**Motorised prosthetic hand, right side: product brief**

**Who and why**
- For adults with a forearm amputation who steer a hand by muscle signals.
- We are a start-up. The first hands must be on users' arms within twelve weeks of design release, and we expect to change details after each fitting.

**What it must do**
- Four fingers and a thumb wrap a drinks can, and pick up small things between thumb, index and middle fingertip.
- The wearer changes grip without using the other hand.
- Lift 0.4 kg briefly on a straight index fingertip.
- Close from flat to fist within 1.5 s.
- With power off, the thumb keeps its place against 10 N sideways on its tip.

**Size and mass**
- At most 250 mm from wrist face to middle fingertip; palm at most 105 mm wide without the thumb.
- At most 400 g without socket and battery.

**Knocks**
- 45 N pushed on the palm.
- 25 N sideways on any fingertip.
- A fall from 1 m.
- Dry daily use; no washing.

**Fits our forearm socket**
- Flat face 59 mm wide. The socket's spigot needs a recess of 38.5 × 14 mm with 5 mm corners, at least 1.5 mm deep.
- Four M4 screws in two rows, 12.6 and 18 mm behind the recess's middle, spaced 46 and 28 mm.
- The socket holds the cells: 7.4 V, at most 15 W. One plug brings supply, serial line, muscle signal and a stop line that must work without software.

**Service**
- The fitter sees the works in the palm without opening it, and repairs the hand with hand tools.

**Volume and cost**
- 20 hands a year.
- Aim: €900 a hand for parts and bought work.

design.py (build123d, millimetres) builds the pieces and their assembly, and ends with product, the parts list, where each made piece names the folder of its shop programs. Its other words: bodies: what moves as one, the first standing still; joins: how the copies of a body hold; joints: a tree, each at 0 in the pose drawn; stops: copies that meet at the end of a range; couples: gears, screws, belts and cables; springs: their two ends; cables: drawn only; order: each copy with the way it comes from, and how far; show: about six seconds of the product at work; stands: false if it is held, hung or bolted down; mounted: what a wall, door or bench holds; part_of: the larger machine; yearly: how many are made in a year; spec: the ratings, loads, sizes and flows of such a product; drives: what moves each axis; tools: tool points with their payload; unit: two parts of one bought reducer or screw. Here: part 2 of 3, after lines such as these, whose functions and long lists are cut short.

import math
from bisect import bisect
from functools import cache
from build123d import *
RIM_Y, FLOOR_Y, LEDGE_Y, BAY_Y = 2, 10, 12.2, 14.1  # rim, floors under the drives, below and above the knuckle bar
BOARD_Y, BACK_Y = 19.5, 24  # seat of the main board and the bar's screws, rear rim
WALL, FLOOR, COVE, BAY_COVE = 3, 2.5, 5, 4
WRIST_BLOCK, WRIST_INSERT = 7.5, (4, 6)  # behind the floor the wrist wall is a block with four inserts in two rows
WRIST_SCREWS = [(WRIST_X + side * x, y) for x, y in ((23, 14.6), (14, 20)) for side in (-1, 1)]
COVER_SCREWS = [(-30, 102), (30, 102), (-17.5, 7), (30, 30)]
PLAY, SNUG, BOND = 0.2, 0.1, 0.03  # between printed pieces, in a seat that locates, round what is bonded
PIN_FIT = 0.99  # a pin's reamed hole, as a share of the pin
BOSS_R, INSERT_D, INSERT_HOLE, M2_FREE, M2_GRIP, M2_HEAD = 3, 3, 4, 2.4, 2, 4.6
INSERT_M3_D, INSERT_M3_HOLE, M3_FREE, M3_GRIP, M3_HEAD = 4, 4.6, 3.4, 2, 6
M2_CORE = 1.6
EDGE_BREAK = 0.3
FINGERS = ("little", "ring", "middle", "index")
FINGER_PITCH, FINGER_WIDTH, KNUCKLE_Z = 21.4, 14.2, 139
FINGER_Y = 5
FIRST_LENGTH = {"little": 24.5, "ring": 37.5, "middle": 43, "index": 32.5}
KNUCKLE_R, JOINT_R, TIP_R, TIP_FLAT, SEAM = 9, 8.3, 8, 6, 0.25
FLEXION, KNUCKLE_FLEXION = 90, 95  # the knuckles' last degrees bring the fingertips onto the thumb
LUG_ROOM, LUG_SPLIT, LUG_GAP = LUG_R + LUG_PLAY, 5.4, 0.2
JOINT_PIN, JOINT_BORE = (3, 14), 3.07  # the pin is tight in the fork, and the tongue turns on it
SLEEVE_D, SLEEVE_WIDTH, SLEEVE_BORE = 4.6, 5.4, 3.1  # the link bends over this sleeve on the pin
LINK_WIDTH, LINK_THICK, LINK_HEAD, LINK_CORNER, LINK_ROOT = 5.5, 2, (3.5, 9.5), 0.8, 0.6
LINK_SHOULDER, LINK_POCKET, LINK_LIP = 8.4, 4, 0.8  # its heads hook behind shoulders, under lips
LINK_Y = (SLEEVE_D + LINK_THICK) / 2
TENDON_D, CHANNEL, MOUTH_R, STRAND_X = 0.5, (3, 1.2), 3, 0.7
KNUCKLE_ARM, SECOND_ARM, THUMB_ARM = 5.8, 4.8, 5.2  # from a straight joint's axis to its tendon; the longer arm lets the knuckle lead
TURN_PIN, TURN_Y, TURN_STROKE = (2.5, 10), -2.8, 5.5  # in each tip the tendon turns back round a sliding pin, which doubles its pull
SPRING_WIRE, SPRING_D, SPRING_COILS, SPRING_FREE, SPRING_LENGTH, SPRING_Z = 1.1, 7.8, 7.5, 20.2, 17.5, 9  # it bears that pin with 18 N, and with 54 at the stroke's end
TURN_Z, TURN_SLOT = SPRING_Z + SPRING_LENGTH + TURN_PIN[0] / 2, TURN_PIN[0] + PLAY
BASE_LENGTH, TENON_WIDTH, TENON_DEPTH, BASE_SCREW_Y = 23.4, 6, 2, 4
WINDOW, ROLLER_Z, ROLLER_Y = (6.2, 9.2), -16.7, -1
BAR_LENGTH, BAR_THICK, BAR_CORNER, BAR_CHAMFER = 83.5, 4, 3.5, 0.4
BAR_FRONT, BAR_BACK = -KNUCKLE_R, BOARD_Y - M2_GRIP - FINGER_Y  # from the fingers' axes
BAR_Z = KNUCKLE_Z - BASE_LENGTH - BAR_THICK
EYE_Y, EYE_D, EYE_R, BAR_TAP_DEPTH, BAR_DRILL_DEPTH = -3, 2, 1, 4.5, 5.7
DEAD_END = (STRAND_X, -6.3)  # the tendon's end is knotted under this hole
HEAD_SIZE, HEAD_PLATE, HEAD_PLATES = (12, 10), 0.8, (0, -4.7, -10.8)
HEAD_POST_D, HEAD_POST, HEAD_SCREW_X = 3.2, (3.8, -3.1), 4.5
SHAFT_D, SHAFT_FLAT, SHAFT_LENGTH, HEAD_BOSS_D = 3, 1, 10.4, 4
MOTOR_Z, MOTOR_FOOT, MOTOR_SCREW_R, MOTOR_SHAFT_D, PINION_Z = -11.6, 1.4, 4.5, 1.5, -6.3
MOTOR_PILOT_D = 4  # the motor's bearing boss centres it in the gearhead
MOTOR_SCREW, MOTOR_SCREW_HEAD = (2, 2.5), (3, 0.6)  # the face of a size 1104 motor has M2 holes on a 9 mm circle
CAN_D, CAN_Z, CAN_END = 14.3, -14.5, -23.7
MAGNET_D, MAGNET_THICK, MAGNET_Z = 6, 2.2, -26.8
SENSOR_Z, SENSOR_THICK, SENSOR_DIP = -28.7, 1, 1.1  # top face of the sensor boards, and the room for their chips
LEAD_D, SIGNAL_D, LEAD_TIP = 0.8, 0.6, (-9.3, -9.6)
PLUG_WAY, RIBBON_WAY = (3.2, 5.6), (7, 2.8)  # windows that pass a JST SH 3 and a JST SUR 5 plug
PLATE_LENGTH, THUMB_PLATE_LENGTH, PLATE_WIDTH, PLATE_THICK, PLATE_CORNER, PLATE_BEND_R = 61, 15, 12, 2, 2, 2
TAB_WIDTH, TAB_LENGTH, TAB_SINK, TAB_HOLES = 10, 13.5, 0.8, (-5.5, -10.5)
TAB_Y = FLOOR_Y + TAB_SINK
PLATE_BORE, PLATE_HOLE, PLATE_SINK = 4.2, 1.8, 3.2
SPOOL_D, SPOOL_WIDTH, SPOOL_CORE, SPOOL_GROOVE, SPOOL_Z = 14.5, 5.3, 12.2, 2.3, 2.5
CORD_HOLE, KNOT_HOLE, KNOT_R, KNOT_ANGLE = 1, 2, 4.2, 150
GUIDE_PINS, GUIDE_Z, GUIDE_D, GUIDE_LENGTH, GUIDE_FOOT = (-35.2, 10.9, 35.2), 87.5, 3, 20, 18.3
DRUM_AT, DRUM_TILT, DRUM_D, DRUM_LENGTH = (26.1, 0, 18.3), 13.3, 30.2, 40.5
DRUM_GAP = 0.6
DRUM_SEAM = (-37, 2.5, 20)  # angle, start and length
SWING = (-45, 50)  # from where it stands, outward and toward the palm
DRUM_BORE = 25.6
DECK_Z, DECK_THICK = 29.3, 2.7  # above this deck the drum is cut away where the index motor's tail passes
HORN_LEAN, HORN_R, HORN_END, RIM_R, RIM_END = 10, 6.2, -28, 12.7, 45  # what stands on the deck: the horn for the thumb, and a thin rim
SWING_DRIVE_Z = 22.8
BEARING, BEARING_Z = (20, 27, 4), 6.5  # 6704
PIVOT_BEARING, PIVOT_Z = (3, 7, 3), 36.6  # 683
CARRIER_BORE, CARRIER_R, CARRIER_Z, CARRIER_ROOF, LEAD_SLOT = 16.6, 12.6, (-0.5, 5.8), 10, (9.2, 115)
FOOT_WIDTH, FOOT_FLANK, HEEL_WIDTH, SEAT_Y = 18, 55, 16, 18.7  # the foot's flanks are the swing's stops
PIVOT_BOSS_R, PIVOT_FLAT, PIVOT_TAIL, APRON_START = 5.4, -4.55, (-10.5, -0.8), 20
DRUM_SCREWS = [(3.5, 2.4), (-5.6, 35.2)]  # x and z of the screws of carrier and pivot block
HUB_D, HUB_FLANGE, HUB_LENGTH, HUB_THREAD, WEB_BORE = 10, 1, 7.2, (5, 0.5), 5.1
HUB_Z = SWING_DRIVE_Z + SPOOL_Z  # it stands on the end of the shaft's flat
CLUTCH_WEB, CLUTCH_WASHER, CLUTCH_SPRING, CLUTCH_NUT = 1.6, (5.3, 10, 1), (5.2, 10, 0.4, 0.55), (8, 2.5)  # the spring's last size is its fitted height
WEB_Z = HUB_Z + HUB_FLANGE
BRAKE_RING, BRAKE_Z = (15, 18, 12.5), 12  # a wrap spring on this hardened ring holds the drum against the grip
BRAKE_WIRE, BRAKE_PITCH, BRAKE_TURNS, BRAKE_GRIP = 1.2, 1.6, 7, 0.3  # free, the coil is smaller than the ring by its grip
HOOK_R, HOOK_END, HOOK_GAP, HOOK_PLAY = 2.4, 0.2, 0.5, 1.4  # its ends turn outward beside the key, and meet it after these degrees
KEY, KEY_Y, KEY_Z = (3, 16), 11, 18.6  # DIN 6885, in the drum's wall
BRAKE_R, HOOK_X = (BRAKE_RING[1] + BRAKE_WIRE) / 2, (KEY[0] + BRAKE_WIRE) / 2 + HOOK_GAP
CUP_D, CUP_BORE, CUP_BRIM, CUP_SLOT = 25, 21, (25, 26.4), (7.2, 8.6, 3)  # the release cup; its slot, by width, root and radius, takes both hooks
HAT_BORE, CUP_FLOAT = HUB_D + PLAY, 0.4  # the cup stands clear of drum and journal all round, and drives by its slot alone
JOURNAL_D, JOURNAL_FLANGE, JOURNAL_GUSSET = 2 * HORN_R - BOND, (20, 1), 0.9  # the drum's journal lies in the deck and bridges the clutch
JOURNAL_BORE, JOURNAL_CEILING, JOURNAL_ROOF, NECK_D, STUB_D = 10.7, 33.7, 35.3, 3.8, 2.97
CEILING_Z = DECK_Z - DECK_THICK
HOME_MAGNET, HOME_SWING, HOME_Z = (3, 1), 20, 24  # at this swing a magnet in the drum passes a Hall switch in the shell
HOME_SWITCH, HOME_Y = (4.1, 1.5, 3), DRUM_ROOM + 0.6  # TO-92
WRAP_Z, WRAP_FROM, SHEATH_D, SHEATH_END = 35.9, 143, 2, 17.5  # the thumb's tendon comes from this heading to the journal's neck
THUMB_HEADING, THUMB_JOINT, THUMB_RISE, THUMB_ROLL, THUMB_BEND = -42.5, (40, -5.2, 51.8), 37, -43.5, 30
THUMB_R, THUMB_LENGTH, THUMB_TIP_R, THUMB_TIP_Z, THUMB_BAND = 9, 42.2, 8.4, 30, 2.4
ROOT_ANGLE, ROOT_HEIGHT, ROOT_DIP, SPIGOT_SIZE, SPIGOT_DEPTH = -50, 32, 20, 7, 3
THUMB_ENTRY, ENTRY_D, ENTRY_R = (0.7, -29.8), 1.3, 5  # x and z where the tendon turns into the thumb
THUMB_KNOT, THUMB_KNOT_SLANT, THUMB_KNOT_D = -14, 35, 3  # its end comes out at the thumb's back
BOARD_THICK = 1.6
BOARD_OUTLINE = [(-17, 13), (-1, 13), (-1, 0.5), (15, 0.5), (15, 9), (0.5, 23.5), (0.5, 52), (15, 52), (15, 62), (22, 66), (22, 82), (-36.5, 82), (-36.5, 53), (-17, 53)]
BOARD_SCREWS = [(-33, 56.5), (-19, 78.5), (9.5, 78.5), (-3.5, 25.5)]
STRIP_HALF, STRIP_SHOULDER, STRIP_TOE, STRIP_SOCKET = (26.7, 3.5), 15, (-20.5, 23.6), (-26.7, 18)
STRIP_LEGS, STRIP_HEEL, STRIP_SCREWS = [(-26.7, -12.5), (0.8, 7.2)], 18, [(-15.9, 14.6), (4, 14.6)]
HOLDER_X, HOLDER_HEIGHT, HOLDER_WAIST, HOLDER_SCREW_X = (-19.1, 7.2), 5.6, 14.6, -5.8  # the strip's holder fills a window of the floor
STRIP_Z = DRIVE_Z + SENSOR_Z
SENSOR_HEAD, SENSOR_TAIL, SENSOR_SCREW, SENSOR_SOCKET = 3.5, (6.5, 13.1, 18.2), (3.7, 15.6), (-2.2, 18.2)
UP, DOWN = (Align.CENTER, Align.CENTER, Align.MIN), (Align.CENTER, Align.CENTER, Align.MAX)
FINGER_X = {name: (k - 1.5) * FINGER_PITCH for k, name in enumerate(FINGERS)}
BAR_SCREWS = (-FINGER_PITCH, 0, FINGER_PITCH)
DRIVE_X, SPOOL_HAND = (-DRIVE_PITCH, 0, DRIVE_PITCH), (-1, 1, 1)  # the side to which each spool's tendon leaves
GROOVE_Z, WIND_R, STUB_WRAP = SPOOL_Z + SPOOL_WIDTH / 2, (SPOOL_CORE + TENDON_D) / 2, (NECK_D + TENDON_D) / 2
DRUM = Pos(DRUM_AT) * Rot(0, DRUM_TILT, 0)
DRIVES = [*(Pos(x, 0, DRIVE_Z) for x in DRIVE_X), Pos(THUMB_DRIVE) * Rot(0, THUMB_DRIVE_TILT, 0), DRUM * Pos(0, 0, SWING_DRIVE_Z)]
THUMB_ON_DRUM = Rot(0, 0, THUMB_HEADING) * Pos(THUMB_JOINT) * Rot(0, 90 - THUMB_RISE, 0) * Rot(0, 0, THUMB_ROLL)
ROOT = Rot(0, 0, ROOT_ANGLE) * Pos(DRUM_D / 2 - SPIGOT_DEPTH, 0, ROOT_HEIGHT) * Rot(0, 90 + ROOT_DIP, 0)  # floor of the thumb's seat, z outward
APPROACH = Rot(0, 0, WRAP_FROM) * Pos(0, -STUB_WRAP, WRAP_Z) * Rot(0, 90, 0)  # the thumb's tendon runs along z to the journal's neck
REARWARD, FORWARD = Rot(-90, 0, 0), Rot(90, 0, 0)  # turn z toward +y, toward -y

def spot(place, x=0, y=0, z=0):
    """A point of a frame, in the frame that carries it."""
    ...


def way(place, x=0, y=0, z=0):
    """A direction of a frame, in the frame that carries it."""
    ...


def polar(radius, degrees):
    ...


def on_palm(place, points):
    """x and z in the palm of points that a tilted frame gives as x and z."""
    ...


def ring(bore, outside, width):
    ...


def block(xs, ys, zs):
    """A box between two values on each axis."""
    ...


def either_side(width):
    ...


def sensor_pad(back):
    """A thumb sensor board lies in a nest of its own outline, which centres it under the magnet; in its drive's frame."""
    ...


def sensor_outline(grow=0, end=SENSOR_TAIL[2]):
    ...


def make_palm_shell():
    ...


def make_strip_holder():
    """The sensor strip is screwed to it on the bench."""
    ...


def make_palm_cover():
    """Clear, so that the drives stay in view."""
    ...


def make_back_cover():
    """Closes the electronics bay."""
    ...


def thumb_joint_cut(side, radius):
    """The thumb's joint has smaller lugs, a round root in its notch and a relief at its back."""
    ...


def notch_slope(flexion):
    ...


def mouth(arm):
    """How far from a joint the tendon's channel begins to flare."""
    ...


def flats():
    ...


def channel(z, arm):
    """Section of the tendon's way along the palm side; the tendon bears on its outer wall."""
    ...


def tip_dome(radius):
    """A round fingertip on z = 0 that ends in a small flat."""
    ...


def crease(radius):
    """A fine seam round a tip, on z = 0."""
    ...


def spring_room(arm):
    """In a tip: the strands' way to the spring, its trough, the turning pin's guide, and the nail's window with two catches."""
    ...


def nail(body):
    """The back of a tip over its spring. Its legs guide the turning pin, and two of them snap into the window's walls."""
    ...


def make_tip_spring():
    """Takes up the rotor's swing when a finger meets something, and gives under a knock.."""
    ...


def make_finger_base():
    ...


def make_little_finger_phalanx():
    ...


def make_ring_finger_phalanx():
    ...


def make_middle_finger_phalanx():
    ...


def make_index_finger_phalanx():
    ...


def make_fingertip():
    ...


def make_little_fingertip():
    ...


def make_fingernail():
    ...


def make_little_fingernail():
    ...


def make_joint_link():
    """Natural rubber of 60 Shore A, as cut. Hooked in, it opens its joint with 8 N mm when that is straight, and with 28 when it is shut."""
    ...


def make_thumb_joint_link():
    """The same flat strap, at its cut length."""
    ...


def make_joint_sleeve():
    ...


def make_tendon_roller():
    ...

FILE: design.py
def make_knuckle_bar():
    """The fingers' axes lie on y = 0."""
    with BuildPart() as bar:
        with BuildSketch() as outline:
            with Locations((0, (BAR_FRONT + BAR_BACK) / 2)):
                Rectangle(BAR_LENGTH, BAR_BACK - BAR_FRONT)
            fillet(outline.vertices(), BAR_CORNER)
        extrude(amount=BAR_THICK)
        chamfer(bar.edges().group_by(Axis.Z)[0] + bar.edges().group_by(Axis.Z)[-1], BAR_CHAMFER)
        with Locations([(x, 0, BAR_THICK) for x in FINGER_X.values()]):
            Box(TENON_WIDTH + PLAY, 40, 2 * TENON_DEPTH, mode=Mode.SUBTRACT)
        with Locations([(x, 0, 0) for x in FINGER_X.values()]):
            with Locations((0, BASE_SCREW_Y)):
                Cylinder(M3_FREE / 2, 2 * BAR_THICK, mode=Mode.SUBTRACT)
            with Locations((0, EYE_Y)):
                Cylinder(EYE_D / 2, 2 * BAR_THICK, mode=Mode.SUBTRACT)
            with Locations(DEAD_END):
                Cylinder(CORD_HOLE / 2, 2 * BAR_THICK, mode=Mode.SUBTRACT)
        eyes = [e for e in bar.edges().filter_by(GeomType.CIRCLE).group_by(Axis.Z)[0] if abs(e.radius - EYE_D / 2) < 0.01]
        fillet(eyes, EYE_R)  # the tendons slide over these mouths
        with Locations([Pos(x, BAR_BACK, BAR_THICK / 2) * REARWARD for x in BAR_SCREWS]):  # M2
            Cylinder(1, BAR_TAP_DEPTH, align=DOWN, mode=Mode.SUBTRACT)
            Cylinder(M2_CORE / 2, BAR_DRILL_DEPTH, align=DOWN, mode=Mode.SUBTRACT)
    return bar.part


def gearhead_seat():
    """Holes for a gearhead's boss and two countersunk M1.6 screws, through PLATE_THICK above z = 0."""
    with BuildPart() as holes:
        Cylinder(PLATE_BORE / 2, PLATE_THICK, align=UP)
        with GridLocations(2 * HEAD_SCREW_X, 0, 2, 1):
            Cylinder(PLATE_HOLE / 2, PLATE_THICK, align=UP)
            with Locations((0, 0, PLATE_THICK)):
                Cone(PLATE_HOLE / 2, PLATE_SINK / 2, (PLATE_SINK - PLATE_HOLE) / 2, align=DOWN)
    return holes.part


def motor_plate(length, stations, tab_holes):
    """Sheet with a tab bent down behind each gearhead."""
    outer = PLATE_BEND_R + PLATE_THICK
    with BuildPart() as plate:
        with BuildSketch():
            RectangleRounded(length, PLATE_WIDTH, PLATE_CORNER)
        extrude(amount=PLATE_THICK)
        for x in stations:
            with BuildSketch(Plane.YZ.offset(x)) as tab:
                Polygon((0, 0), (TAB_Y - PLATE_THICK, 0), (TAB_Y - PLATE_THICK, -TAB_LENGTH), (TAB_Y, -TAB_LENGTH), (TAB_Y, PLATE_THICK), (0, PLATE_THICK), align=None)
                fillet(tab.vertices().sort_by_distance((TAB_Y, PLATE_THICK))[0], outer)
                fillet(tab.vertices().sort_by_distance((TAB_Y - PLATE_THICK, 0))[0], PLATE_BEND_R)
            extrude(amount=TAB_WIDTH / 2, both=True)
        with Locations([(x, 0, 0) for x in stations]):
            add(gearhead_seat(), mode=Mode.SUBTRACT)
            with Locations([Pos(0, TAB_Y, z) * REARWARD for z in tab_holes]):  # M2
                Cylinder(1, PLATE_THICK, align=DOWN, mode=Mode.SUBTRACT)
    return plate.part


def make_motor_plate():
    return motor_plate(PLATE_LENGTH, DRIVE_X, TAB_HOLES[:1])


def make_thumb_motor_plate():
    return motor_plate(THUMB_PLATE_LENGTH, (0,), TAB_HOLES)


def shaft_bore():
    """Takes the gearhead's 3 mm D shaft."""
    with BuildSketch() as bore:
        Circle((SHAFT_D + BOND) / 2)
        split(bisect_by=Plane.XZ.offset(-SHAFT_FLAT - BOND))
    return bore.sketch


def make_spool():
    with BuildPart() as spool:
        Cylinder(SPOOL_D / 2, SPOOL_WIDTH)
        Cylinder(SPOOL_D / 2, SPOOL_GROOVE, mode=Mode.SUBTRACT)
        Cylinder(SPOOL_CORE / 2, SPOOL_GROOVE)
        rims = spool.edges().filter_by(GeomType.CIRCLE).group_by(Axis.Z)
        chamfer(rims[0] + rims[-1], EDGE_BREAK)
        extrude(shaft_bore(), SPOOL_WIDTH / 2, both=True, mode=Mode.SUBTRACT)
        with Locations(Rot(0, 0, KNOT_ANGLE) * Pos(KNOT_R, 0, 0)):  # the tendon goes in at the groove, and its knot lies in the cross hole
            Cylinder(KNOT_HOLE / 2, SPOOL_WIDTH, mode=Mode.SUBTRACT)
            Cylinder(CORD_HOLE / 2, SPOOL_D, align=UP, rotation=(0, 90, 0), mode=Mode.SUBTRACT)
    return spool.part


def spigot(play, length, lead_in=0):
    """Clocks the thumb in the drum."""
    with BuildPart() as key:
        with BuildSketch():
            RectangleRounded(SPIGOT_SIZE + play, SPIGOT_SIZE + play, 2)
        extrude(amount=length)
        if lead_in:
            chamfer(key.edges().group_by(Axis.Z)[0], lead_in)
    return key.part


def thumb_entry():
    """Corners of the tendon's way from the journal's neck into the thumb, in the drum's frame."""
    (x, z), y = THUMB_ENTRY, (ENTRY_D - TENDON_D) / 2 - THUMB_ARM
    return [Vector(*polar(STUB_WRAP, 7), WRAP_Z), spot(THUMB_ON_DRUM, x, y, z), spot(THUMB_ON_DRUM, x, y, z + ENTRY_R)]


def entry_bend():
    """Rounds the edges that the tendon turns over."""
    with BuildPart() as bend:
        with BuildLine() as line:
            FilletPolyline(thumb_entry(), radius=ENTRY_R)
        with BuildSketch(Plane(line.line @ 0, z_dir=line.line % 0)):
            Circle(ENTRY_D / 2)
        sweep()
    return bend.part


def sector(radius, start, end):
    """A slice about the origin between two headings, which reaches beyond this radius."""
    with BuildSketch() as piece:
        Polygon((0, 0), *(polar(2 * radius, start + (end - start) * k / 3) for k in range(4)), align=None)
    return piece.sketch


def deck_seat():
    """Radius and height along the journal's seat, from the drum's ceiling inward and up."""
    rim, floor, lead_in = (JOURNAL_FLANGE[0] + BOND) / 2, CEILING_Z + JOURNAL_FLANGE[1], JOURNAL_GUSSET + SNUG
    return [(rim + EDGE_BREAK, CEILING_Z), (rim, CEILING_Z + EDGE_BREAK), (rim, floor), (HORN_R + lead_in, floor), (HORN_R, floor + lead_in)]

def make_thumb_drum():
    seat, bore = BEARING_Z + BEARING[2], (BEARING[1] + BOND) / 2
    with BuildPart() as drum:
        with BuildSketch(Plane.XZ):
            Polygon((bore + EDGE_BREAK, 0), (DRUM_D / 2, 0), (DRUM_D / 2, DECK_Z), (HORN_R, DECK_Z), *reversed(deck_seat()),
                    (DRUM_BORE / 2, CEILING_Z), (DRUM_BORE / 2, seat), (bore, seat), (bore, BEARING_Z), (bore + EDGE_BREAK, BEARING_Z - EDGE_BREAK), align=None)
        revolve(axis=Axis.Z)
        with BuildSketch(Plane.XY.offset(DECK_Z)):
            Circle(DRUM_D / 2)
            Circle(HORN_R, mode=Mode.SUBTRACT)
            with BuildSketch(mode=Mode.SUBTRACT):
                Circle(RIM_R)
                add(sector(DRUM_D, HORN_END, 90), mode=Mode.INTERSECT)
            add(sector(DRUM_D, -90, RIM_END), mode=Mode.INTERSECT)
        horn = extrude(amount=DRUM_LENGTH - DECK_Z, mode=Mode.PRIVATE)
        add(horn.split(Plane(Pos(0, 0, DECK_Z) * Rot(0, 90 + HORN_LEAN, 0))))  # its flank leans away from the index motor's hood
        with Locations(Rot(0, 0, DRUM_SEAM[0]) * Pos(DRUM_D / 2, 0, DRUM_SEAM[1])):
            Box(2 * SEAM, 2 * SEAM, DRUM_SEAM[2], align=UP, mode=Mode.SUBTRACT)
        # The notch whose ends meet the carrier's foot, and the seats of key, magnet and thumb
        extrude(sector(DRUM_D, FOOT_FLANK + SWING[0], 180 - FOOT_FLANK + SWING[1]), CARRIER_Z[1] + 2 * PLAY, dir=(0, 0, 1), mode=Mode.SUBTRACT)
        add(block(either_side(KEY[0] + SNUG), (KEY_Y, KEY_Y + KEY[0]), (seat, CEILING_Z)), mode=Mode.SUBTRACT)
        with Locations(HOME_SEAT):
            Cylinder((HOME_MAGNET[0] + SNUG) / 2, 2 * HOME_MAGNET[1], align=UP, mode=Mode.SUBTRACT)
        add(entry_bend(), mode=Mode.SUBTRACT)
        with Locations(ROOT):
            add(spigot(PLAY, 2 * SPIGOT_DEPTH), mode=Mode.SUBTRACT)
            Cylinder(M3_FREE / 2, M3_GRIP, align=DOWN, mode=Mode.SUBTRACT)
            with Locations((0, 0, -M3_GRIP)):
                Cylinder(M3_HEAD / 2, DRUM_D, align=DOWN, mode=Mode.SUBTRACT)
    return drum.part


def make_thumb_phalanx():
    """Its saddle lies on the drum. The origin is its joint."""
    drum = THUMB_ON_DRUM.inverse()
    with BuildPart() as phalanx:
        with Locations((0, 0, LUG_ROOM)):
            Cylinder(THUMB_R, THUMB_LENGTH + LUG_ROOM, align=DOWN)
        add(flats(), mode=Mode.INTERSECT)
        add(thumb_joint_cut(-1, THUMB_R), mode=Mode.SUBTRACT)
        extrude(channel(0, THUMB_ARM), THUMB_ENTRY[1] + ENTRY_R / 2, mode=Mode.SUBTRACT)
        with Locations(thumb_knot()):
            Cylinder(CORD_HOLE / 2, 3 * THUMB_R, align=UP, mode=Mode.SUBTRACT)
            with Locations((0, 0, THUMB_R + THUMB_KNOT_D)):
                Cylinder(THUMB_KNOT_D / 2, THUMB_R, align=UP, mode=Mode.SUBTRACT)
        with Locations(drum):
            Cylinder(DRUM_D / 2 + 0.05, 4 * DRUM_LENGTH, mode=Mode.SUBTRACT)
            add(entry_bend(), mode=Mode.SUBTRACT)
        split(bisect_by=Plane(drum * Rot(0, 0, -20) * Rot(0, 90, 0)))  # no feather edge on the saddle
        with Locations(drum * ROOT):
            add(spigot(0, SPIGOT_DEPTH + 2, EDGE_BREAK))
            Cylinder(INSERT_M3_D / 2, INSERT_M3_HOLE, align=UP, mode=Mode.SUBTRACT)
    return phalanx.part


def thumb_knot():
    """In the thumb's channel, z along the bore that leads the tendon's end to its knot."""
    return Pos(-STRAND_X, 0.3 - THUMB_ARM, THUMB_KNOT) * Rot(-90 - THUMB_KNOT_SLANT, 0, 0)


@cache
def thumb_tip_body():
    with BuildPart() as body:
        with Locations((0, 0, -LUG_ROOM)):
            Cone(THUMB_R, THUMB_TIP_R, THUMB_TIP_Z + LUG_ROOM, align=UP)
        with Locations((0, 0, THUMB_TIP_Z)):
            add(tip_dome(THUMB_TIP_R))
            add(crease(THUMB_TIP_R), mode=Mode.SUBTRACT)
        for side in (-1, 1):  # a band runs over the dome
            seam = Pos(0, side * THUMB_BAND / 2, THUMB_TIP_Z) * REARWARD * crease(THUMB_TIP_R - 0.1)
            add(seam.split(Plane.XY.offset(THUMB_TIP_Z + 1)), mode=Mode.SUBTRACT)
        add(flats(), mode=Mode.INTERSECT)
    return body.part


def make_thumb_tip():
    with BuildPart() as tip:
        add(thumb_tip_body())
        add(thumb_joint_cut(1, THUMB_R - 0.2), mode=Mode.SUBTRACT)
        add(spring_room(THUMB_ARM), mode=Mode.SUBTRACT)
    return tip.part


def make_thumb_nail():
    return nail(thumb_tip_body())


def swing_plug_way():
    """The swing motor's plug goes back through the carrier's foot and the shell, in the drum's frame."""
    x, foot = polar(*LEAD_SLOT)[0], CARRIER_Z[1] - 1 - PLUG_WAY[1]
    return block((x - PLUG_WAY[0] / 2, x + PLUG_WAY[0] / 2), (0, BACK_Y + 1), (foot, foot + PLUG_WAY[1]))


def make_drum_carrier():
    """Holds the swing drive inside the drum."""
    (sole, instep), half = CARRIER_Z, FOOT_WIDTH / 2
    with BuildPart() as carrier:
        with BuildSketch(Plane.XZ):
            seat, barrel, top = (BEARING[0] - BOND) / 2, (BRAKE_RING[0] - BOND) / 2, SWING_DRIVE_Z + PLATE_THICK
            Polygon((0, sole), (CARRIER_R, sole), (CARRIER_R, instep), (seat + 1, instep), (seat + 1, BEARING_Z), (seat, BEARING_Z), (seat, BEARING_Z + BEARING[2]),
                    (seat - EDGE_BREAK, BRAKE_Z), (barrel, BRAKE_Z), (barrel, top - 0.5), (barrel - 0.5, top), (0, top), align=None)
        revolve(axis=Axis.Z)
        add(block(either_side(DRUM_D), (-DRUM_D, 0), (sole, 0)), mode=Mode.SUBTRACT)
        with BuildSketch(Plane.XY.offset(sole)):
            knee = half * math.tan(math.radians(FOOT_FLANK))
            Polygon((0, 0), (half, knee), (half, SEAT_Y), (-half, SEAT_Y), (-half, knee), align=None)
        extrude(amount=instep - sole)
        with Locations((0, 0, CARRIER_ROOF)):
            Cylinder(CARRIER_BORE / 2, CARRIER_ROOF - sole, align=DOWN, mode=Mode.SUBTRACT)
        with Locations((0, 0, SWING_DRIVE_Z)):  # four staves stay round the gearhead, and the brake's ring is bonded over them
            Box(HEAD_SIZE[0] + 2 * PLAY, HEAD_SIZE[1] + 2 * PLAY, SWING_DRIVE_Z - CARRIER_ROOF, align=DOWN, mode=Mode.SUBTRACT)
            add(gearhead_seat(), mode=Mode.SUBTRACT)
            add(sensor_pad(SEAT_Y))
        with Locations(Rot(0, 0, LEAD_SLOT[1]) * Pos(0, 0, sole)):  # the leads pass the spinning can in this slot
            Box(BEARING[0] / 2 + 0.1, PLUG_WAY[0], CARRIER_ROOF - sole, align=(Align.MIN, Align.CENTER, Align.MIN), mode=Mode.SUBTRACT)
        add(swing_plug_way(), mode=Mode.SUBTRACT)
        with Locations(DRUM.inverse() * SENSOR_SEATS[3]):
            Cylinder(INSERT_D / 2, INSERT_HOLE + 0.6, align=DOWN, mode=Mode.SUBTRACT)
        with Locations(DRUM.inverse() * DRUM_SEATS[0]):
            Cylinder(INSERT_M3_D / 2, INSERT_M3_HOLE, align=DOWN, mode=Mode.SUBTRACT)
    return carrier.part


def make_pivot_block():
    """Carries the drum's upper bearing, and fills the drum's outline behind the index motor's tail.."""
    with BuildPart() as pivot:
        with BuildSketch(Plane.XY.offset(DECK_Z + DRUM_GAP)) as apron:
            Circle(RIM_R - DRUM_GAP)
            add(sector(DRUM_D, APRON_START, WRAP_FROM), mode=Mode.INTERSECT)
            fillet(apron.vertices().sort_by(Axis.X)[-1], 2)
            with Locations((PIVOT_TAIL[0], 0)):
                Rectangle(PIVOT_TAIL[1] - PIVOT_TAIL[0], SEAT_Y, align=Align.MIN)
            split(bisect_by=Plane(APPROACH * Rot(90, 0, 0)).offset(TENDON_D))  # the tendon runs along this face
        extrude(amount=DRUM_LENGTH - DECK_Z - DRUM_GAP)
        Cylinder(HORN_R + DRUM_GAP, PIVOT_Z, align=UP, mode=Mode.SUBTRACT)
        with BuildSketch(Plane.XY.offset(PIVOT_Z)):
            Circle(PIVOT_BOSS_R)
            split(bisect_by=Plane.YZ.offset(PIVOT_FLAT))
            Polygon((PIVOT_FLAT, 2.5), (0, 2.5), (PIVOT_TAIL[1], RIM_R - 1), (PIVOT_TAIL[0], RIM_R - 1), align=None)
        extrude(amount=DRUM_LENGTH - PIVOT_Z)
        with Locations((0, 0, PIVOT_Z)):
            Cylinder((PIVOT_BEARING[1] + BOND) / 2, PIVOT_BEARING[2], align=UP, mode=Mode.SUBTRACT)
            Cone(PIVOT_BEARING[1] / 2 + 0.35, PIVOT_BEARING[1] / 2, 0.35, align=UP, mode=Mode.SUBTRACT)
            Cylinder(2.6, PIVOT_BEARING[2] + PLAY, align=UP, mode=Mode.SUBTRACT)
        with Locations(DRUM.inverse() * DRUM_SEATS[1]):
            Cylinder(INSERT_M3_D / 2, INSERT_M3_HOLE, align=DOWN, mode=Mode.SUBTRACT)
    return pivot.part


def hat_foot(gap=0):
    """Radius at the brim of the cup's hat, a cone of 45 degrees that ends in the clutch's face; with a gap, of the room round it."""
    return HUB_D / 2 + WEB_Z + CLUTCH_WEB - CUP_BRIM[1] + gap * math.sqrt(2)


def journal_outside():
    """Radius and height from the stub's end down to the flange: the stub in the upper bearing, the neck that the thumb's tendon passes, the bell, and its gusset."""
    end, shoulder, flange = PIVOT_Z + PIVOT_BEARING[2] - PLAY, PIVOT_Z - SNUG, CEILING_Z + JOURNAL_FLANGE[1]
    stub, neck, bell, rim = STUB_D / 2, NECK_D / 2, JOURNAL_D / 2, JOURNAL_FLANGE[0] / 2
    return [(stub - EDGE_BREAK, end), (stub, end - EDGE_BREAK), (stub, shoulder), (neck, shoulder), (neck, JOURNAL_ROOF), (bell - JOURNAL_GUSSET, JOURNAL_ROOF),
            (bell, JOURNAL_ROOF - JOURNAL_GUSSET), (bell, flange + JOURNAL_GUSSET), (bell + JOURNAL_GUSSET, flange), (rim - EDGE_BREAK, flange), (rim, flange - EDGE_BREAK), (rim, CEILING_Z)]


def journal_inside():
    """Radius and height from the journal's mouth up to its ceiling."""
    mouth, bore = hat_foot(CUP_FLOAT) - (CEILING_Z - CUP_BRIM[1]), JOURNAL_BORE / 2
    return [(mouth, CEILING_Z), (bore, CEILING_Z + mouth - bore), (bore, JOURNAL_CEILING)]


def make_drum_journal():
    """Leads the thumb's loads and its tendon's pull from the deck into the upper bearing, past clutch and gearhead.."""
    with BuildPart() as journal:
        with BuildSketch(Plane.XZ):
            outside = journal_outside()
            Polygon((0, JOURNAL_CEILING), *reversed(journal_inside()), *reversed(outside), (0, outside[0][1]), align=None)
        revolve(axis=Axis.Z)
    return journal.part


def make_drum_hub():
    """A slip clutch: its nut presses the release cup's web onto its flange through a disc spring.."""
    with BuildPart() as hub:
        Cylinder(HUB_D / 2, HUB_FLANGE, align=UP)
        Cylinder(HUB_THREAD[0] / 2, HUB_LENGTH, align=UP)
        rims = hub.edges().filter_by(GeomType.CIRCLE).group_by(Axis.Z)
        chamfer(rims[0] + rims[-1], EDGE_BREAK)
        extrude(shaft_bore(), HUB_LENGTH, mode=Mode.SUBTRACT)
    return hub.part


def make_release_cup():
    """Turned by the clutch, an edge of its slot opens the brake spring by one hook, and through that hook drives the drum's key.."""
    top, (under, brim) = WEB_Z + CLUTCH_WEB, CUP_BRIM
    with BuildPart() as cup:
        with BuildSketch(Plane.XZ):
            Polygon((CUP_BORE / 2, BRAKE_Z), (CUP_D / 2, BRAKE_Z), (CUP_D / 2, brim - EDGE_BREAK), (CUP_D / 2 - EDGE_BREAK, brim), (hat_foot(), brim), (HUB_D / 2, top),
                    (WEB_BORE / 2, top), (WEB_BORE / 2, WEB_Z), (HAT_BORE / 2, WEB_Z), (HAT_BORE / 2, under), (CUP_BORE / 2, under), align=None)
        revolve(axis=Axis.Z)
        with BuildSketch(Plane.XY.offset(BRAKE_Z)):
            with Locations((0, CUP_SLOT[1])):
                RectangleRounded(CUP_SLOT[0], CUP_D / 2, CUP_SLOT[2], align=(Align.CENTER, Align.MIN))
        extrude(amount=brim - BRAKE_Z, mode=Mode.SUBTRACT)
    return cup.part


def brake_coil():
    """The middle line of the brake spring's turns, from hook to hook."""
    beyond = math.degrees(math.asin((HOOK_X - HOOK_R) / (BRAKE_R + HOOK_R)))
    turns = BRAKE_TURNS + beyond / 180
    return Helix(BRAKE_PITCH, BRAKE_PITCH * turns, BRAKE_R, mode=Mode.PRIVATE).moved(Pos(0, 0, BRAKE_Z + BRAKE_WIRE / 2 + SNUG) * Rot(0, 0, 90 - beyond)), turns


def make_brake_spring():
    """Greased, it drags with 0.035 N m. When the drum's key pushes a hook, the coil tightens on its ring and holds over 1 N m.."""
    coil, _ = brake_coil()
    with BuildPart() as spring:
        with BuildSketch(Plane(coil @ 0, z_dir=coil % 0)):
            Circle(BRAKE_WIRE / 2)
        sweep(path=coil, is_frenet=True)
        for end, onward in ((coil @ 0, -(coil % 0)), (coil @ 1, coil % 1)):
            outward = Vector(end.X, end.Y).normalized()
            with BuildLine():
                hook = TangentArc(end, end + (onward + outward) * HOOK_R, tangent=onward)
                Line(hook @ 1, hook @ 1 + outward * HOOK_END)
            with BuildSketch(Plane(end, z_dir=onward)):
                Circle(BRAKE_WIRE / 2)
            sweep()
    return spring.part


def bare_board(corners, holes, thickness):
    with BuildPart() as board:
        with BuildSketch() as outline:
            Polygon(*corners, align=None)
            fillet(outline.vertices(), 1)
            with Locations(holes):
                Circle(1.1, mode=Mode.SUBTRACT)
        extrude(amount=thickness)
    return board.part


def make_main_board():
    """Its parts face the back cover, so its x is the palm's -x.."""
    return bare_board([(-x, z) for x, z in reversed(BOARD_OUTLINE)], [(-x, z) for x, z in BOARD_SCREWS], BOARD_THICK)


def make_finger_sensor_board():
    """Its legs go through the floor that carries the motors, the wide one snug in its slot.."""
    (x, y), (toe, end), ((_, wide), (left, right)) = STRIP_HALF, STRIP_TOE, STRIP_LEGS
    return bare_board([(-x, -y), (x, -y), (x, y), (STRIP_SHOULDER, y), (STRIP_SHOULDER, FLOOR_Y), *strip_relief(right, -1), (right, STRIP_HEEL), (left, STRIP_HEEL),
                       *strip_relief(left, 1), *strip_relief(wide, -1), (wide, STRIP_HEEL), (toe, STRIP_HEEL), (toe, end), (-x, end)], STRIP_SCREWS, SENSOR_THICK)


def strip_relief(x, side):
    """Keeps the router's radius off the floor, on the left (1) or right (-1) of a leg's edge."""
    corners = [(x, FLOOR_Y - 2.1), (x - side * 2.4, FLOOR_Y - 2.1), (x - side * 2.4, FLOOR_Y)]
    return corners[::side]


def make_thumb_sensor_board():
    return bare_board(sensor_outline(), [SENSOR_SCREW], SENSOR_THICK)


# ---- Bought units
MOTOR_SCREWS = [polar(MOTOR_SCREW_R, angle) for angle in (45, 225)]


def make_gearhead():
    """12 x 10 open spur gearhead, ordered with the rear plate and pinion for this motor. Its gears are left out."""
    with BuildPart() as head:
        for z in HEAD_PLATES:
            with BuildSketch(Plane.XY.offset(z)):
                RectangleRounded(*HEAD_SIZE, 1)
            extrude(amount=-HEAD_PLATE)
        with Locations(HEAD_POST, (-HEAD_POST[0], -HEAD_POST[1])):
            Cylinder(HEAD_POST_D / 2, -MOTOR_Z, align=DOWN)
        Cylinder(HEAD_BOSS_D / 2, 0.6, align=UP)
        Cylinder(SHAFT_D / 2 + 0.02, 2, mode=Mode.SUBTRACT)
        Cylinder(0.63, 8, align=DOWN, mode=Mode.SUBTRACT)
        with Locations((0, 0, MOTOR_Z)):
            Cylinder(MOTOR_PILOT_D / 2 + 0.01, 2, mode=Mode.SUBTRACT)
        with GridLocations(2 * HEAD_SCREW_X, 0, 2, 1):
            Cylinder(0.8, HEAD_PLATE, align=DOWN, mode=Mode.SUBTRACT)
        with Locations(MOTOR_SCREWS):
            Cylinder(1.6, 8, align=DOWN, mode=Mode.SUBTRACT)
            Cylinder((MOTOR_SCREW[0] + PLAY) / 2, -MOTOR_Z, align=DOWN, mode=Mode.SUBTRACT)
    return head.part


def make_gearhead_shaft():
    with BuildPart() as shaft:
        with BuildSketch(Plane.XZ):
            r, below = SHAFT_D / 2 - 0.01, -HEAD_PLATE - 0.05
            Polygon((0, SHAFT_LENGTH), (0, PINION_Z + 0.15), (0.6, PINION_Z + 0.15), (0.6, HEAD_PLATES[1] + 0.05), (0.8, HEAD_PLATES[1] + 0.05),
                    (0.8, below - 0.5), (2.2, below - 0.5), (2.2, below), (r, below), (r, SHAFT_LENGTH - 0.3), (r - 0.3, SHAFT_LENGTH), align=None)
        revolve(axis=Axis.Z)
        with Locations((0, SHAFT_FLAT, SPOOL_Z)):
            Box(4, 2, SHAFT_LENGTH, align=(Align.CENTER, Align.MIN, Align.MIN), mode=Mode.SUBTRACT)
    return shaft.part


def make_gearhead_pinion():
    with BuildPart() as pinion:
        with Locations((0, 0, PINION_Z)):
            Cylinder(1.1, 3, align=DOWN)
            Cylinder(MOTOR_SHAFT_D * PIN_FIT / 2, 3, align=DOWN, mode=Mode.SUBTRACT)
    return pinion.part


def make_motor_stator():
    with BuildPart() as stator:
        with BuildSketch(Plane.XY.offset(MOTOR_Z)):
            for angle in (45, 135):
                SlotCenterToCenter(2 * MOTOR_SCREW_R, 3.6, rotation=angle)
            Circle(3.2)
            with Locations(MOTOR_SCREWS):
                Circle(MOTOR_SCREW[0] / 2, mode=Mode.SUBTRACT)
        extrude(amount=-MOTOR_FOOT)
        with Locations((0, 0, MOTOR_Z)):
            Cylinder(2.6, MOTOR_Z - CAN_END - 1.6, align=DOWN)
            Cylinder(MOTOR_PILOT_D / 2, HEAD_PLATE, align=UP)
        with Locations((0, 0, CAN_Z - 0.8)):
            Cylinder(5.5, 6, align=DOWN)
        Cylinder(MOTOR_SHAFT_D / 2 + 0.02, -CAN_END, align=DOWN, mode=Mode.SUBTRACT)
    return stator.part


def make_motor_rotor():
    with BuildPart() as rotor:
        with BuildSketch(Plane.XZ):
            r, shaft = CAN_D / 2, MOTOR_SHAFT_D / 2
            Polygon((0, PINION_Z), (0, MAGNET_Z), (shaft, MAGNET_Z), (shaft, CAN_END), (r - 0.9, CAN_END), (r, CAN_END + 1), (r, CAN_Z), (5.7, CAN_Z),
                    (5.7, CAN_END + 1.5), (shaft, CAN_END + 1.5), (shaft, PINION_Z), align=None)
        revolve(axis=Axis.Z)
        with Locations((0, 0, CAN_END)):
            with PolarLocations(4, 5):
                Cylinder(1.2, 1.5, align=UP, mode=Mode.SUBTRACT)
    return rotor.part


def bearing_ring(sizes, outer):
    bore, outside, width = sizes
    pitch = bore + 0.33 * (outside - bore)
    return ring(pitch + 0.1, outside, width) if outer else ring(bore, pitch, width)


def make_insert(thread, length):
    with BuildPart() as insert:
        Cylinder((thread + 1) / 2, length, align=DOWN)
        Cylinder(thread / 2, length, align=DOWN, mode=Mode.SUBTRACT)
    return insert.part


def make_pin(diameter, length):
    with BuildPart() as pin:
        Cylinder(diameter / 2, length, align=UP)
        chamfer(pin.edges().filter_by(GeomType.CIRCLE), diameter / 10)
    return pin.part


def make_cap_screw(thread, length, head):
    with BuildPart() as screw:
        Cylinder(head / 2, thread, align=UP)
        chamfer(screw.edges().sort_by(Axis.Z)[-1], 0.15)
        Cylinder(thread / 2, length, align=DOWN)
        with BuildSketch(Plane.XY.offset(thread)):
            RegularPolygon(0.75, 6, major_radius=False)
        extrude(amount=-thread / 2, mode=Mode.SUBTRACT)
    return screw.part


def make_pan_screw():
    """ISO 7045 M3x6."""
    with BuildPart() as screw:
        Cylinder(2.8, 2.4, align=UP)
        fillet(screw.edges().sort_by(Axis.Z)[-1], 1.2)
        Cylinder(1.5, 6, align=DOWN)
        with BuildSketch(Plane.XY.offset(2.4)):
            Rectangle(2.8, 0.7)
            Rectangle(0.7, 2.8)
        extrude(amount=-1.4, mode=Mode.SUBTRACT)
    return screw.part


def make_motor_screw():
    """JCIS 10-70 type 1, whose small head passes the holes in the gearhead's plates."""
    with BuildPart() as screw:
        Cylinder(MOTOR_SCREW_HEAD[0] / 2, MOTOR_SCREW_HEAD[1], align=UP)
        fillet(screw.edges().sort_by(Axis.Z)[-1], EDGE_BREAK)
        Cylinder(MOTOR_SCREW[0] / 2, MOTOR_SCREW[1], align=DOWN)
        with BuildSketch(Plane.XY.offset(MOTOR_SCREW_HEAD[1])):
            Rectangle(1.6, 0.4)
            Rectangle(0.4, 1.6)
        extrude(amount=-0.8, mode=Mode.SUBTRACT)
    return screw.part


def make_gearhead_screw():
    """ISO 7046 M1.6x3; the origin is the top of its head."""
    with BuildPart() as screw:
        with BuildSketch(Plane.XZ):
            Polygon((0, 0), (0, -3), (0.8, -3), (0.8, -0.8), (1.5, -0.1), (1.5, 0), align=None)
        revolve(axis=Axis.Z)
        with BuildSketch():
            Rectangle(1.6, 0.4)
            Rectangle(0.4, 1.6)
        extrude(amount=-0.6, mode=Mode.SUBTRACT)
    return screw.part


def make_disc_spring():
    bore, outside, thick, high = CLUTCH_SPRING
    with BuildPart() as disc:
        with BuildSketch(Plane.XZ):
            Polygon((outside / 2, 0), (outside / 2, thick), (bore / 2, high), (bore / 2, high - thick), align=None)
        revolve(axis=Axis.Z)
    return disc.part


def make_thin_nut():
    """ISO 4035."""
    with BuildPart() as nut:
        with BuildSketch():
            RegularPolygon(CLUTCH_NUT[0] / 2, 6, major_radius=False)
            Circle(HUB_THREAD[0] / 2, mode=Mode.SUBTRACT)
        extrude(amount=CLUTCH_NUT[1])
    return nut.part


def make_brake_key():
    with BuildPart() as key:
        Box(KEY[1], KEY[0], KEY[0], align=UP)
        chamfer(key.edges(), 0.2)
    return key.part


def make_home_switch():
    """Its sensing face lies on y = 0. The legs are left out."""
    with BuildPart() as switch:
        Box(*HOME_SWITCH, align=(Align.CENTER, Align.MIN, Align.CENTER))
        chamfer(switch.edges().filter_by(Axis.Z).group_by(Axis.Y)[0], 0.7)
    return switch.part


# ---- Where things stand. A screw's frame has z out of its head.
KNUCKLES = [Pos(FINGER_X[name], FINGER_Y, KNUCKLE_Z) for name in FINGERS]
SECONDS = [place * Pos(0, 0, FIRST_LENGTH[name]) for place, name in zip(KNUCKLES, FINGERS)]
THUMB = DRUM * THUMB_ON_DRUM
THUMB_TIP = THUMB * Rot(THUMB_BEND, 0, 0)
TAB_SCREWS = [drive * Pos(0, FLOOR_Y + FLOOR, z) * REARWARD for drive, z in [*((d, TAB_HOLES[0]) for d in DRIVES[:3]), *((DRIVES[3], z) for z in TAB_HOLES)]]
BAR_SEATS = [Pos(x, BOARD_Y, BAR_Z + BAR_THICK / 2) * REARWARD for x in BAR_SCREWS]
SENSOR_BOARDS = [drive * Pos(0, 0, SENSOR_Z - SENSOR_THICK) for drive in (DRIVES[1], DRIVES[3], DRIVES[4])]
SENSOR_SEATS = [board * Pos(*hole, SENSOR_THICK) * Rot(180, 0, 0) for board, holes in zip(SENSOR_BOARDS, (STRIP_SCREWS, [SENSOR_SCREW], [SENSOR_SCREW])) for hole in holes]
HOLDER_SEAT = Pos(HOLDER_SCREW_X, HOLDER_WAIST, STRIP_Z + HOLDER_HEIGHT / 2) * REARWARD
MAIN_BOARD = Location(Plane((0, BOARD_Y, 0), (-1, 0, 0), (0, 1, 0)))
COVER_SEATS, BOARD_SEATS, DRUM_SEATS = ([Pos(x, y, z) * REARWARD for x, z in points]
                                        for y, points in ((BACK_Y, COVER_SCREWS), (BOARD_Y, BOARD_SCREWS), (SEAT_Y, on_palm(DRUM, DRUM_SCREWS))))
BASE_SEATS = [place * Pos(0, BASE_SCREW_Y, -BASE_LENGTH - TENON_DEPTH) * Rot(180, 0, 0) for place in KNUCKLES]
ROOT_SEAT = DRUM * ROOT * Rot(180, 0, 0)
JOINTS = [*(joint for pair in zip(KNUCKLES, SECONDS) for joint in pair), THUMB]
ENDS = [*SECONDS, THUMB_TIP]
LINK = Location(Plane((0, LINK_Y + LINK_THICK / 2, 0), (0, 0, 1), (0, -1, 0)))  # a link in its joint's frame, at its cut length: the shoulders stretch it
CLUTCH = DRUM * Pos(0, 0, WEB_Z + CLUTCH_WEB)
HOME_SEAT = Rot(0, 0, HOME_SWING) * Pos(0, DRUM_D / 2 - HOME_MAGNET[1] - SNUG, HOME_Z) * REARWARD  # in the drum's frame

if __name__ == "__main__":
    finger_base, fingertip, joint_link, roller, spool = make_finger_base(), make_fingertip(), make_joint_link(), make_tendon_roller(), make_spool()
    gearhead, shaft, pinion, stator, rotor = make_gearhead(), make_gearhead_shaft(), make_gearhead_pinion(), make_motor_stator(), make_motor_rotor()
    thumb_sensor, magnet = make_thumb_sensor_board(), ring(MOTOR_SHAFT_D + 0.04, MAGNET_D, MAGNET_THICK)
    m2, m2_short, motor_screw, pan, countersunk = make_cap_screw(2, 5, 3.8), make_cap_screw(2, 4, 3.8), make_motor_screw(), make_pan_screw(), make_gearhead_screw()
    insert_m2, insert_m3, wrist_insert = make_insert(2, 3), make_insert(3, 4), make_insert(*WRIST_INSERT)
    joint_pin, turning_pin, guide_pin, sleeve = make_pin(*JOINT_PIN), make_pin(*TURN_PIN), make_pin(GUIDE_D, GUIDE_LENGTH), make_joint_sleeve()

    fingernail, tip_spring = make_fingernail(), make_tip_spring()
    across, axle, centred = Rot(0, 90, 0), Pos(0, ROLLER_Y, ROLLER_Z), Pos(0, 0, -JOINT_PIN[1] / 2)
    assembly = Compound(children=[
        make_palm_shell(),  # Palm shell-1
        make_palm_cover(),  # Palm cover-1
        make_back_cover(),  # Back cover-1
        Pos(0, FINGER_Y, BAR_Z) * make_knuckle_bar(),  # Knuckle bar-1
        *[place * finger_base for place in KNUCKLES],  # Finger base
        KNUCKLES[0] * make_little_finger_phalanx(),  # Little finger phalanx-1
        KNUCKLES[1] * make_ring_finger_phalanx(),  # Ring finger phalanx-1
        KNUCKLES[2] * make_middle_finger_phalanx(),  # Middle finger phalanx-1
        KNUCKLES[3] * make_index_finger_phalanx(),  # Index finger phalanx-1
        SECONDS[0] * make_little_fingertip(),  # Little fingertip-1
        *[place * fingertip for place in SECONDS[1:]],  # Fingertip
        *[place * LINK * joint_link for place in JOINTS[:8]],  # Joint link
        THUMB * LINK * Pos((SLEEVE_D / 2 - LINK_THICK) * math.tan(math.radians(THUMB_BEND / 2)), 0, 0) * make_thumb_joint_link(),  # Thumb joint link-1
        *[place * across * sleeve for place in JOINTS],  # Joint sleeve
        *[place * across * centred * joint_pin for place in JOINTS],  # Joint pin
        *[place * Pos(-TURN_PIN[1] / 2, TURN_Y, TURN_Z) * across * turning_pin for place in ENDS],  # Turning pin
        *[place * Pos(0, TURN_Y, SPRING_Z) * tip_spring for place in ENDS],  # Tip spring
        SECONDS[0] * make_little_fingernail(),  # Little fingernail-1
        *[place * fingernail for place in SECONDS[1:]],  # Fingernail
        THUMB_TIP * make_thumb_nail(),  # Thumb nail-1
        *[place * axle * across * roller for place in KNUCKLES],  # Tendon roller
        *[place * axle * across * centred * joint_pin for place in KNUCKLES],  # Roller pin
        *[Pos(x, GUIDE_FOOT, GUIDE_Z) * FORWARD * guide_pin for x in GUIDE_PINS],  # Guide pin
        DRIVES[1] * make_motor_plate(),  # Motor plate-1
        DRIVES[3] * make_thumb_motor_plate(),  # Thumb motor plate-1
        *[place * gearhead for place in DRIVES],  # Gearhead
        *[place * shaft for place in DRIVES],  # Gearhead shaft
        *[place * pinion for place in DRIVES],  # Gearhead pinion
        *[place * stator for place in DRIVES],  # Motor stator
        *[place * rotor for place in DRIVES],  # Motor rotor
        *[place * Pos(0, 0, MAGNET_Z) * magnet for place in DRIVES],  # Encoder magnet
        *[place * Pos(0, 0, GROOVE_Z) * spool for place in DRIVES[:4]],  # Spool
        DRUM * make_thumb_drum(),  # Thumb drum-1
        THUMB * make_thumb_phalanx(),  # Thumb phalanx-1
        THUMB_TIP * make_thumb_tip(),  # Thumb tip-1
        DRUM * make_drum_carrier(),  # Drum carrier-1
        DRUM * make_pivot_block(),  # Pivot block-1
        DRUM * make_drum_journal(),  # Drum journal-1
        DRUM * Pos(0, 0, HUB_Z) * make_drum_hub(),  # Drum hub-1
        DRUM * make_release_cup(),  # Release cup-1
        DRUM * Pos(0, 0, BRAKE_Z) * ring(*BRAKE_RING),  # Brake ring-1
        DRUM * make_brake_spring(),  # Brake spring-1
        DRUM * Pos(0, KEY_Y, KEY_Z) * REARWARD * Rot(0, 0, 90) * make_brake_key(),  # Brake key-1
        DRUM * HOME_SEAT * make_pin(*HOME_MAGNET),  # Home magnet-1
        DRUM * Pos(0, HOME_Y, HOME_Z) * make_home_switch(),  # Home switch-1
        CLUTCH * ring(*CLUTCH_WASHER),  # Clutch washer-1
        CLUTCH * Pos(0, 0, CLUTCH_WASHER[2]) * make_disc_spring(),  # Clutch spring-1
        CLUTCH * Pos(0, 0, CLUTCH_WASHER[2] + CLUTCH_SPRING[3]) * make_thin_nut(),  # Clutch nut-1
        DRUM * Pos(0, 0, BEARING_Z) * bearing_ring(BEARING, False),  # Drum bearing inner ring-1
        DRUM * Pos(0, 0, BEARING_Z) * bearing_ring(BEARING, True),  # Drum bearing outer ring-1
        DRUM * Pos(0, 0, PIVOT_Z) * bearing_ring(PIVOT_BEARING, False),  # Pivot bearing inner ring-1
        DRUM * Pos(0, 0, PIVOT_Z) * bearing_ring(PIVOT_BEARING, True),  # Pivot bearing outer ring-1
        MAIN_BOARD * make_main_board(),  # Main board-1
        SENSOR_BOARDS[0] * make_finger_sensor_board(),  # Finger sensor board-1
        make_strip_holder(),  # Strip holder-1
        HOLDER_SEAT * insert_m2,  # Holder insert-1
        HOLDER_SEAT * Pos(0, 0, M2_GRIP) * m2,  # Holder screw-1
        *[place * thumb_sensor for place in SENSOR_BOARDS[1:]],  # Thumb sensor board
        *[place * Pos(x, y, MOTOR_Z + HEAD_PLATE) * motor_screw for place in DRIVES for x, y in MOTOR_SCREWS],  # Motor screw
        *[place * Pos(side * HEAD_SCREW_X, 0, PLATE_THICK) * countersunk for place in DRIVES for side in (-1, 1)],  # Gearhead screw
        *[place * Pos(0, 0, M3_GRIP) * pan for place in (*BASE_SEATS, ROOT_SEAT)],  # Base screw
        *[place * insert_m3 for place in (*BASE_SEATS, ROOT_SEAT)],  # Base insert
        *[Pos(x, y, 0) * Rot(180, 0, 0) * wrist_insert for x, y in WRIST_SCREWS],  # Wrist insert
        *[place * m2_short for place in TAB_SCREWS],  # Plate screw
        *[place * m2 for place in BAR_SEATS],  # Bar screw
        *[place * Pos(0, 0, M2_GRIP) * m2 for place in COVER_SEATS],  # Cover screw
        *[place * Pos(0, 0, BOARD_THICK) * m2 for place in BOARD_SEATS],  # Board screw
        *[place * Pos(0, 0, M3_GRIP) * pan for place in DRUM_SEATS],  # Drum screw
        *[place * Pos(0, 0, SENSOR_THICK) * m2 for place in SENSOR_SEATS],  # Sensor screw
        *[place * insert_m2 for place in (*COVER_SEATS, *BOARD_SEATS)],  # Shell insert
        *[place * insert_m2 for place in SENSOR_SEATS],  # Sensor insert
        *[place * insert_m3 for place in DRUM_SEATS],  # Drum insert
    ])

GREY, SLATE = "#6b6b6b plastic", "#5c5f70 plastic"


def made(material, finish, *names):
    return {name: {"folder": name.lower().replace(" ", "_"), "material": material, "finish": finish} for name in names}


def tapped(d, pitch, places, z0, z1):
    return [{"male": False, "d": d, "pitch": pitch, "from": [x, y, z0], "to": [x, y, z1]} for x, y in places]


MOTOR = "brushless outrunner motor 1104, 4300 KV, 7.4 V, 0.8 A and 6 W continuous, 40 W peak, shaft 1.5"
GEARBOX = "micro metal spur gearbox 12 x 10, 298:1, 3 mm D shaft"
HINGE_PIN = {"bought": "hinge pin 3 x 14, knurled for 1.5 mm at one end, steel", "material": "steel", "finish": "steel"}  # the knurl is left out
PIECES = {
    **made("PETG", GREY, "Palm shell", "Back cover", "Finger base", "Little finger phalanx", "Ring finger phalanx", "Middle finger phalanx", "Index finger phalanx",
           "Fingertip", "Little fingertip", "Thumb phalanx", "Thumb tip", "Fingernail", "Little fingernail", "Thumb nail", "Drum carrier", "Strip holder"),
    **made("PETG", "clear", "Palm cover"),
    **made("PETG", SLATE, "Thumb drum", "Pivot block"),
    **made("aluminium 6061-T6", "#5c5f70 anodised", "Knuckle bar"),
    **made("aluminium 5052-H32", "#5c5f70 anodised", "Motor plate"),
    **made("aluminium 5052-H32", "#6b6b6b anodised", "Thumb motor plate"),
    **made("aluminium 6061-T6", "#747890 anodised", "Spool"),
    **made("brass C360", "brass", "Drum hub", "Drum journal"),
    **made("acetal (POM)", "black plastic", "Tendon roller", "Joint sleeve", "Release cup"),
    **made("spring steel", "steel", "Tip spring", "Brake spring"),
    **made("rubber NR", "black rubber", "Joint link", "Thumb joint link"),
    **made("FR4", "black", "Main board", "Finger sensor board", "Thumb sensor board"),
    "Motor stator": {"bought": MOTOR, "material": "copper on silicon steel", "finish": "aluminium", "grams": 3.2, "threads": tapped(MOTOR_SCREW[0], 0.4, MOTOR_SCREWS, MOTOR_Z, MOTOR_Z - MOTOR_FOOT)},
    "Motor rotor": {"bought": MOTOR, "material": "aluminium and steel", "finish": "#7d8394 anodised", "grams": 2.8},
    "Gearhead": {"bought": GEARBOX, "material": "brass", "finish": "brass", "grams": 4.2, "threads": tapped(1.6, 0.35, [(-HEAD_SCREW_X, 0), (HEAD_SCREW_X, 0)], 0, -HEAD_PLATE)},
    "Gearhead shaft": {"bought": GEARBOX, "material": "steel", "finish": "steel", "grams": 0.7},
    "Gearhead pinion": {"bought": GEARBOX, "material": "steel", "finish": "steel", "grams": 0.05},
    "Encoder magnet": {"bought": "ring magnet 6 x 1.5 x 2.2, magnetised across, neodymium", "material": "steel", "finish": "nickel", "grams": 0.44},
    "Drum bearing inner ring": {"bought": "ball bearing 6704 ZZ, 20 x 27 x 4", "material": "steel", "finish": "steel", "grams": 2.4},
    "Drum bearing outer ring": {"bought": "ball bearing 6704 ZZ, 20 x 27 x 4", "material": "steel", "finish": "steel", "grams": 3.5},
    "Pivot bearing inner ring": {"bought": "BEARING 683"},
    "Pivot bearing outer ring": {"bought": "BEARING 683"},
    "Brake ring": {"bought": "needle bearing inner ring LR 15 x 18 x 12.5, hardened and ground", "material": "hardened steel, 60 HRC", "finish": "ground steel", "grams": 7.6},
    "Brake key": {"bought": "square-ended parallel key DIN6885 B 3 x 3 x 16, steel C45", "material": "steel C45", "finish": "bright steel", "grams": 1.13},
    "Home magnet": {"bought": "MAGNET 3x1"},
    "Home switch": {"bought": "Hall switch DRV5023 in TO-92, 3.3 V, 3 mA, open drain, on a three-core lead", "material": "epoxy", "finish": "black plastic", "grams": 0.1},
    "Joint pin": HINGE_PIN,
    "Roller pin": HINGE_PIN,
    "Turning pin": {"bought": "hardened dowel pin 2.5 m6 x 10, steel, ISO 8734", "material": "hardened steel, 60 HRC", "finish": "ground steel", "grams": 0.39},
    "Guide pin": {"bought": "hardened dowel pin 3 m6 x 20, steel, ISO 8734", "material": "hardened steel, 60 HRC", "finish": "ground steel"},
    "Clutch washer": {"bought": "ISO7089 M5"},
    "Clutch spring": {"bought": "disc spring DIN 2093 B, 10 x 5.2 x 0.4, 209 N", "material": "spring steel 51CrV4", "finish": "phosphated, dark grey", "grams": 0.18, "flexible": True},
    "Clutch nut": {"bought": "ISO4035 M5x0.5"},  # set on the bench until the cup slips at 0.2 N m: about 150 N
    # The clutch's nut and the motor, gearhead, plate and bar screws go in with thread lock.
    "Motor screw": {"bought": "precision pan screw JCIS 10-70 type 1, M2x2.5, head 3 x 0.6, cross recess", "material": "steel", "finish": "steel",
                    "threads": [{"male": True, "d": MOTOR_SCREW[0], "pitch": 0.4, "from": [0, 0, 0], "to": [0, 0, -MOTOR_SCREW[1]]}]},
    "Gearhead screw": {"bought": "countersunk screw ISO 7046 M1.6x3, cross recess", "material": "steel", "finish": "steel",
                       "threads": [{"male": True, "d": 1.6, "pitch": 0.35, "from": [0, 0, -0.8], "to": [0, 0, -3]}]},
    "Plate screw": {"bought": "ISO4762 M2x4"},
    **{f"{name} screw": {"bought": "ISO7045 M3x6"} for name in ("Base", "Drum")},
    **{f"{name} screw": {"bought": "ISO4762 M2x5"} for name in ("Bar", "Cover", "Board", "Sensor", "Holder")},
    "Wrist insert": {"bought": "INSERT M4x6"},
    **{f"{name} insert": {"bought": "INSERT M3x4"} for name in ("Base", "Drum")},
    **{f"{name} insert": {"bought": "INSERT M2x3"} for name in ("Shell", "Sensor", "Holder")},
}


def copies(name, *numbers):
    return [f"{name}-{n}" for n in numbers]


def put(names, side=None, travel=0):
    names = [names] if isinstance(names, str) else names
    return {"put": names} if side is None else {"put": names, "from": Vector(side), "travel": travel}


def hinge(name, on, moves, place, axis, **more):
    return {"name": name, "type": "hinge", "on": on, "moves": moves, "at": place.position, "axis": way(place, *axis), **more}


def link_spring(copy, lower, fork, upper, tongue):
    """A link opens its joint again, from shoulder to shoulder."""
    return {"copy": copy, "from": [lower, spot(fork, 0, LINK_Y, -LINK_SHOULDER)], "to": [upper, spot(tongue, 0, LINK_Y, LINK_SHOULDER)]}


def bent(corners, radius):
    """Points and directions along straight runs between corners, which are rounded."""
    corners = [Vector(c) for c in corners]
    runs = [(b - a).normalized() for a, b in zip(corners, corners[1:])]
    points = [(corners[0], runs[0])]
    for corner, before, after in zip(corners[1:], runs, runs[1:]):
        reach = radius * math.tan(math.radians(before.get_angle(after)) / 2)
        points += [(corner - before * reach, before), (corner + after * reach, after)]
    points.append((corners[-1], runs[-1]))
    return [p for p, q in zip(points, points[1:]) if (p[0] - q[0]).length > 0.3] + points[-1:]


def fixed(points):
    return [["palm", point, direction] for point, direction in points]


def three_leads(corners, side, radius=3.5, d=LEAD_D, colours=("#a83c38", "#a83c38", "#b8a818")):
    """Side by side: a motor's phases, or a sensor's supply, ground and signal."""
    rows = []
    for point, direction in bent(corners, radius):
        side = (side - direction * side.dot(direction)).normalized()
        rows.append((point, direction, side))
    return [{"d": d, "finish": f"{colour} plastic", "through": fixed((p + s * k * (d + 0.05), onward) for p, onward, s in rows)} for k, colour in enumerate(colours, -1)]


def lead_start(drive, depth):
    """Out of the motor's neck, across the gearhead and back through the floor."""
    z = (MOTOR_Z - MOTOR_FOOT + CAN_Z) / 2
    return [spot(drive, *p) for p in ((0, -2.6, z), (0, -6.3, z), (LEAD_TIP[0], -6.3, LEAD_TIP[1]), (LEAD_TIP[0], depth - drive.position.Y, LEAD_TIP[1]))]


def take_up(arm, flexion=FLEXION):
    """Degrees of a spool for each degree of a joint, through which the tendon runs twice."""
    return 2 * (2 * mouth(arm) * notch_slope(flexion) / math.radians(flexion) - MOUTH_R - TENDON_D / 2) / WIND_R


def shut(**angles):
    """Where the spools stand when the knuckles and the thumb's joint are at these angles."""
    return {f"{name} spool": WIND[name] * angle for name, angle in angles.items()}


def strand(x, runs, heading=1):
    """Points of a tendon where it leaves the channels' walls for the joints; runs are body, joint, arm and side."""
    return [[body, spot(joint, x, -arm, side * (mouth(arm) - MOUTH_R / 2)), way(joint, z=heading)] for body, joint, arm, side in runs[::heading]]


def there_and_back(x, runs, name):
    """Up through the joints at x and through the spring, round the turning pin, and down again beside itself."""
    body, tip, arm, _ = runs[-1]
    wrap = (TURN_PIN[0] + TENDON_D) / 2 + 0.02
    seat = [[body, spot(tip, x * k, TENDON_D - arm, SPRING_Z), way(tip, z=k)] for k in (1, -1)]
    turn = [[f"{name} turning pin", spot(tip, x * k, TURN_Y - k * wrap, TURN_Z + (not k) * wrap), way(tip, 0, not k, k)] for k in (1, 0, -1)]
    return [*strand(x, runs), seat[0], *turn, seat[1], *strand(-x, runs, -1)]
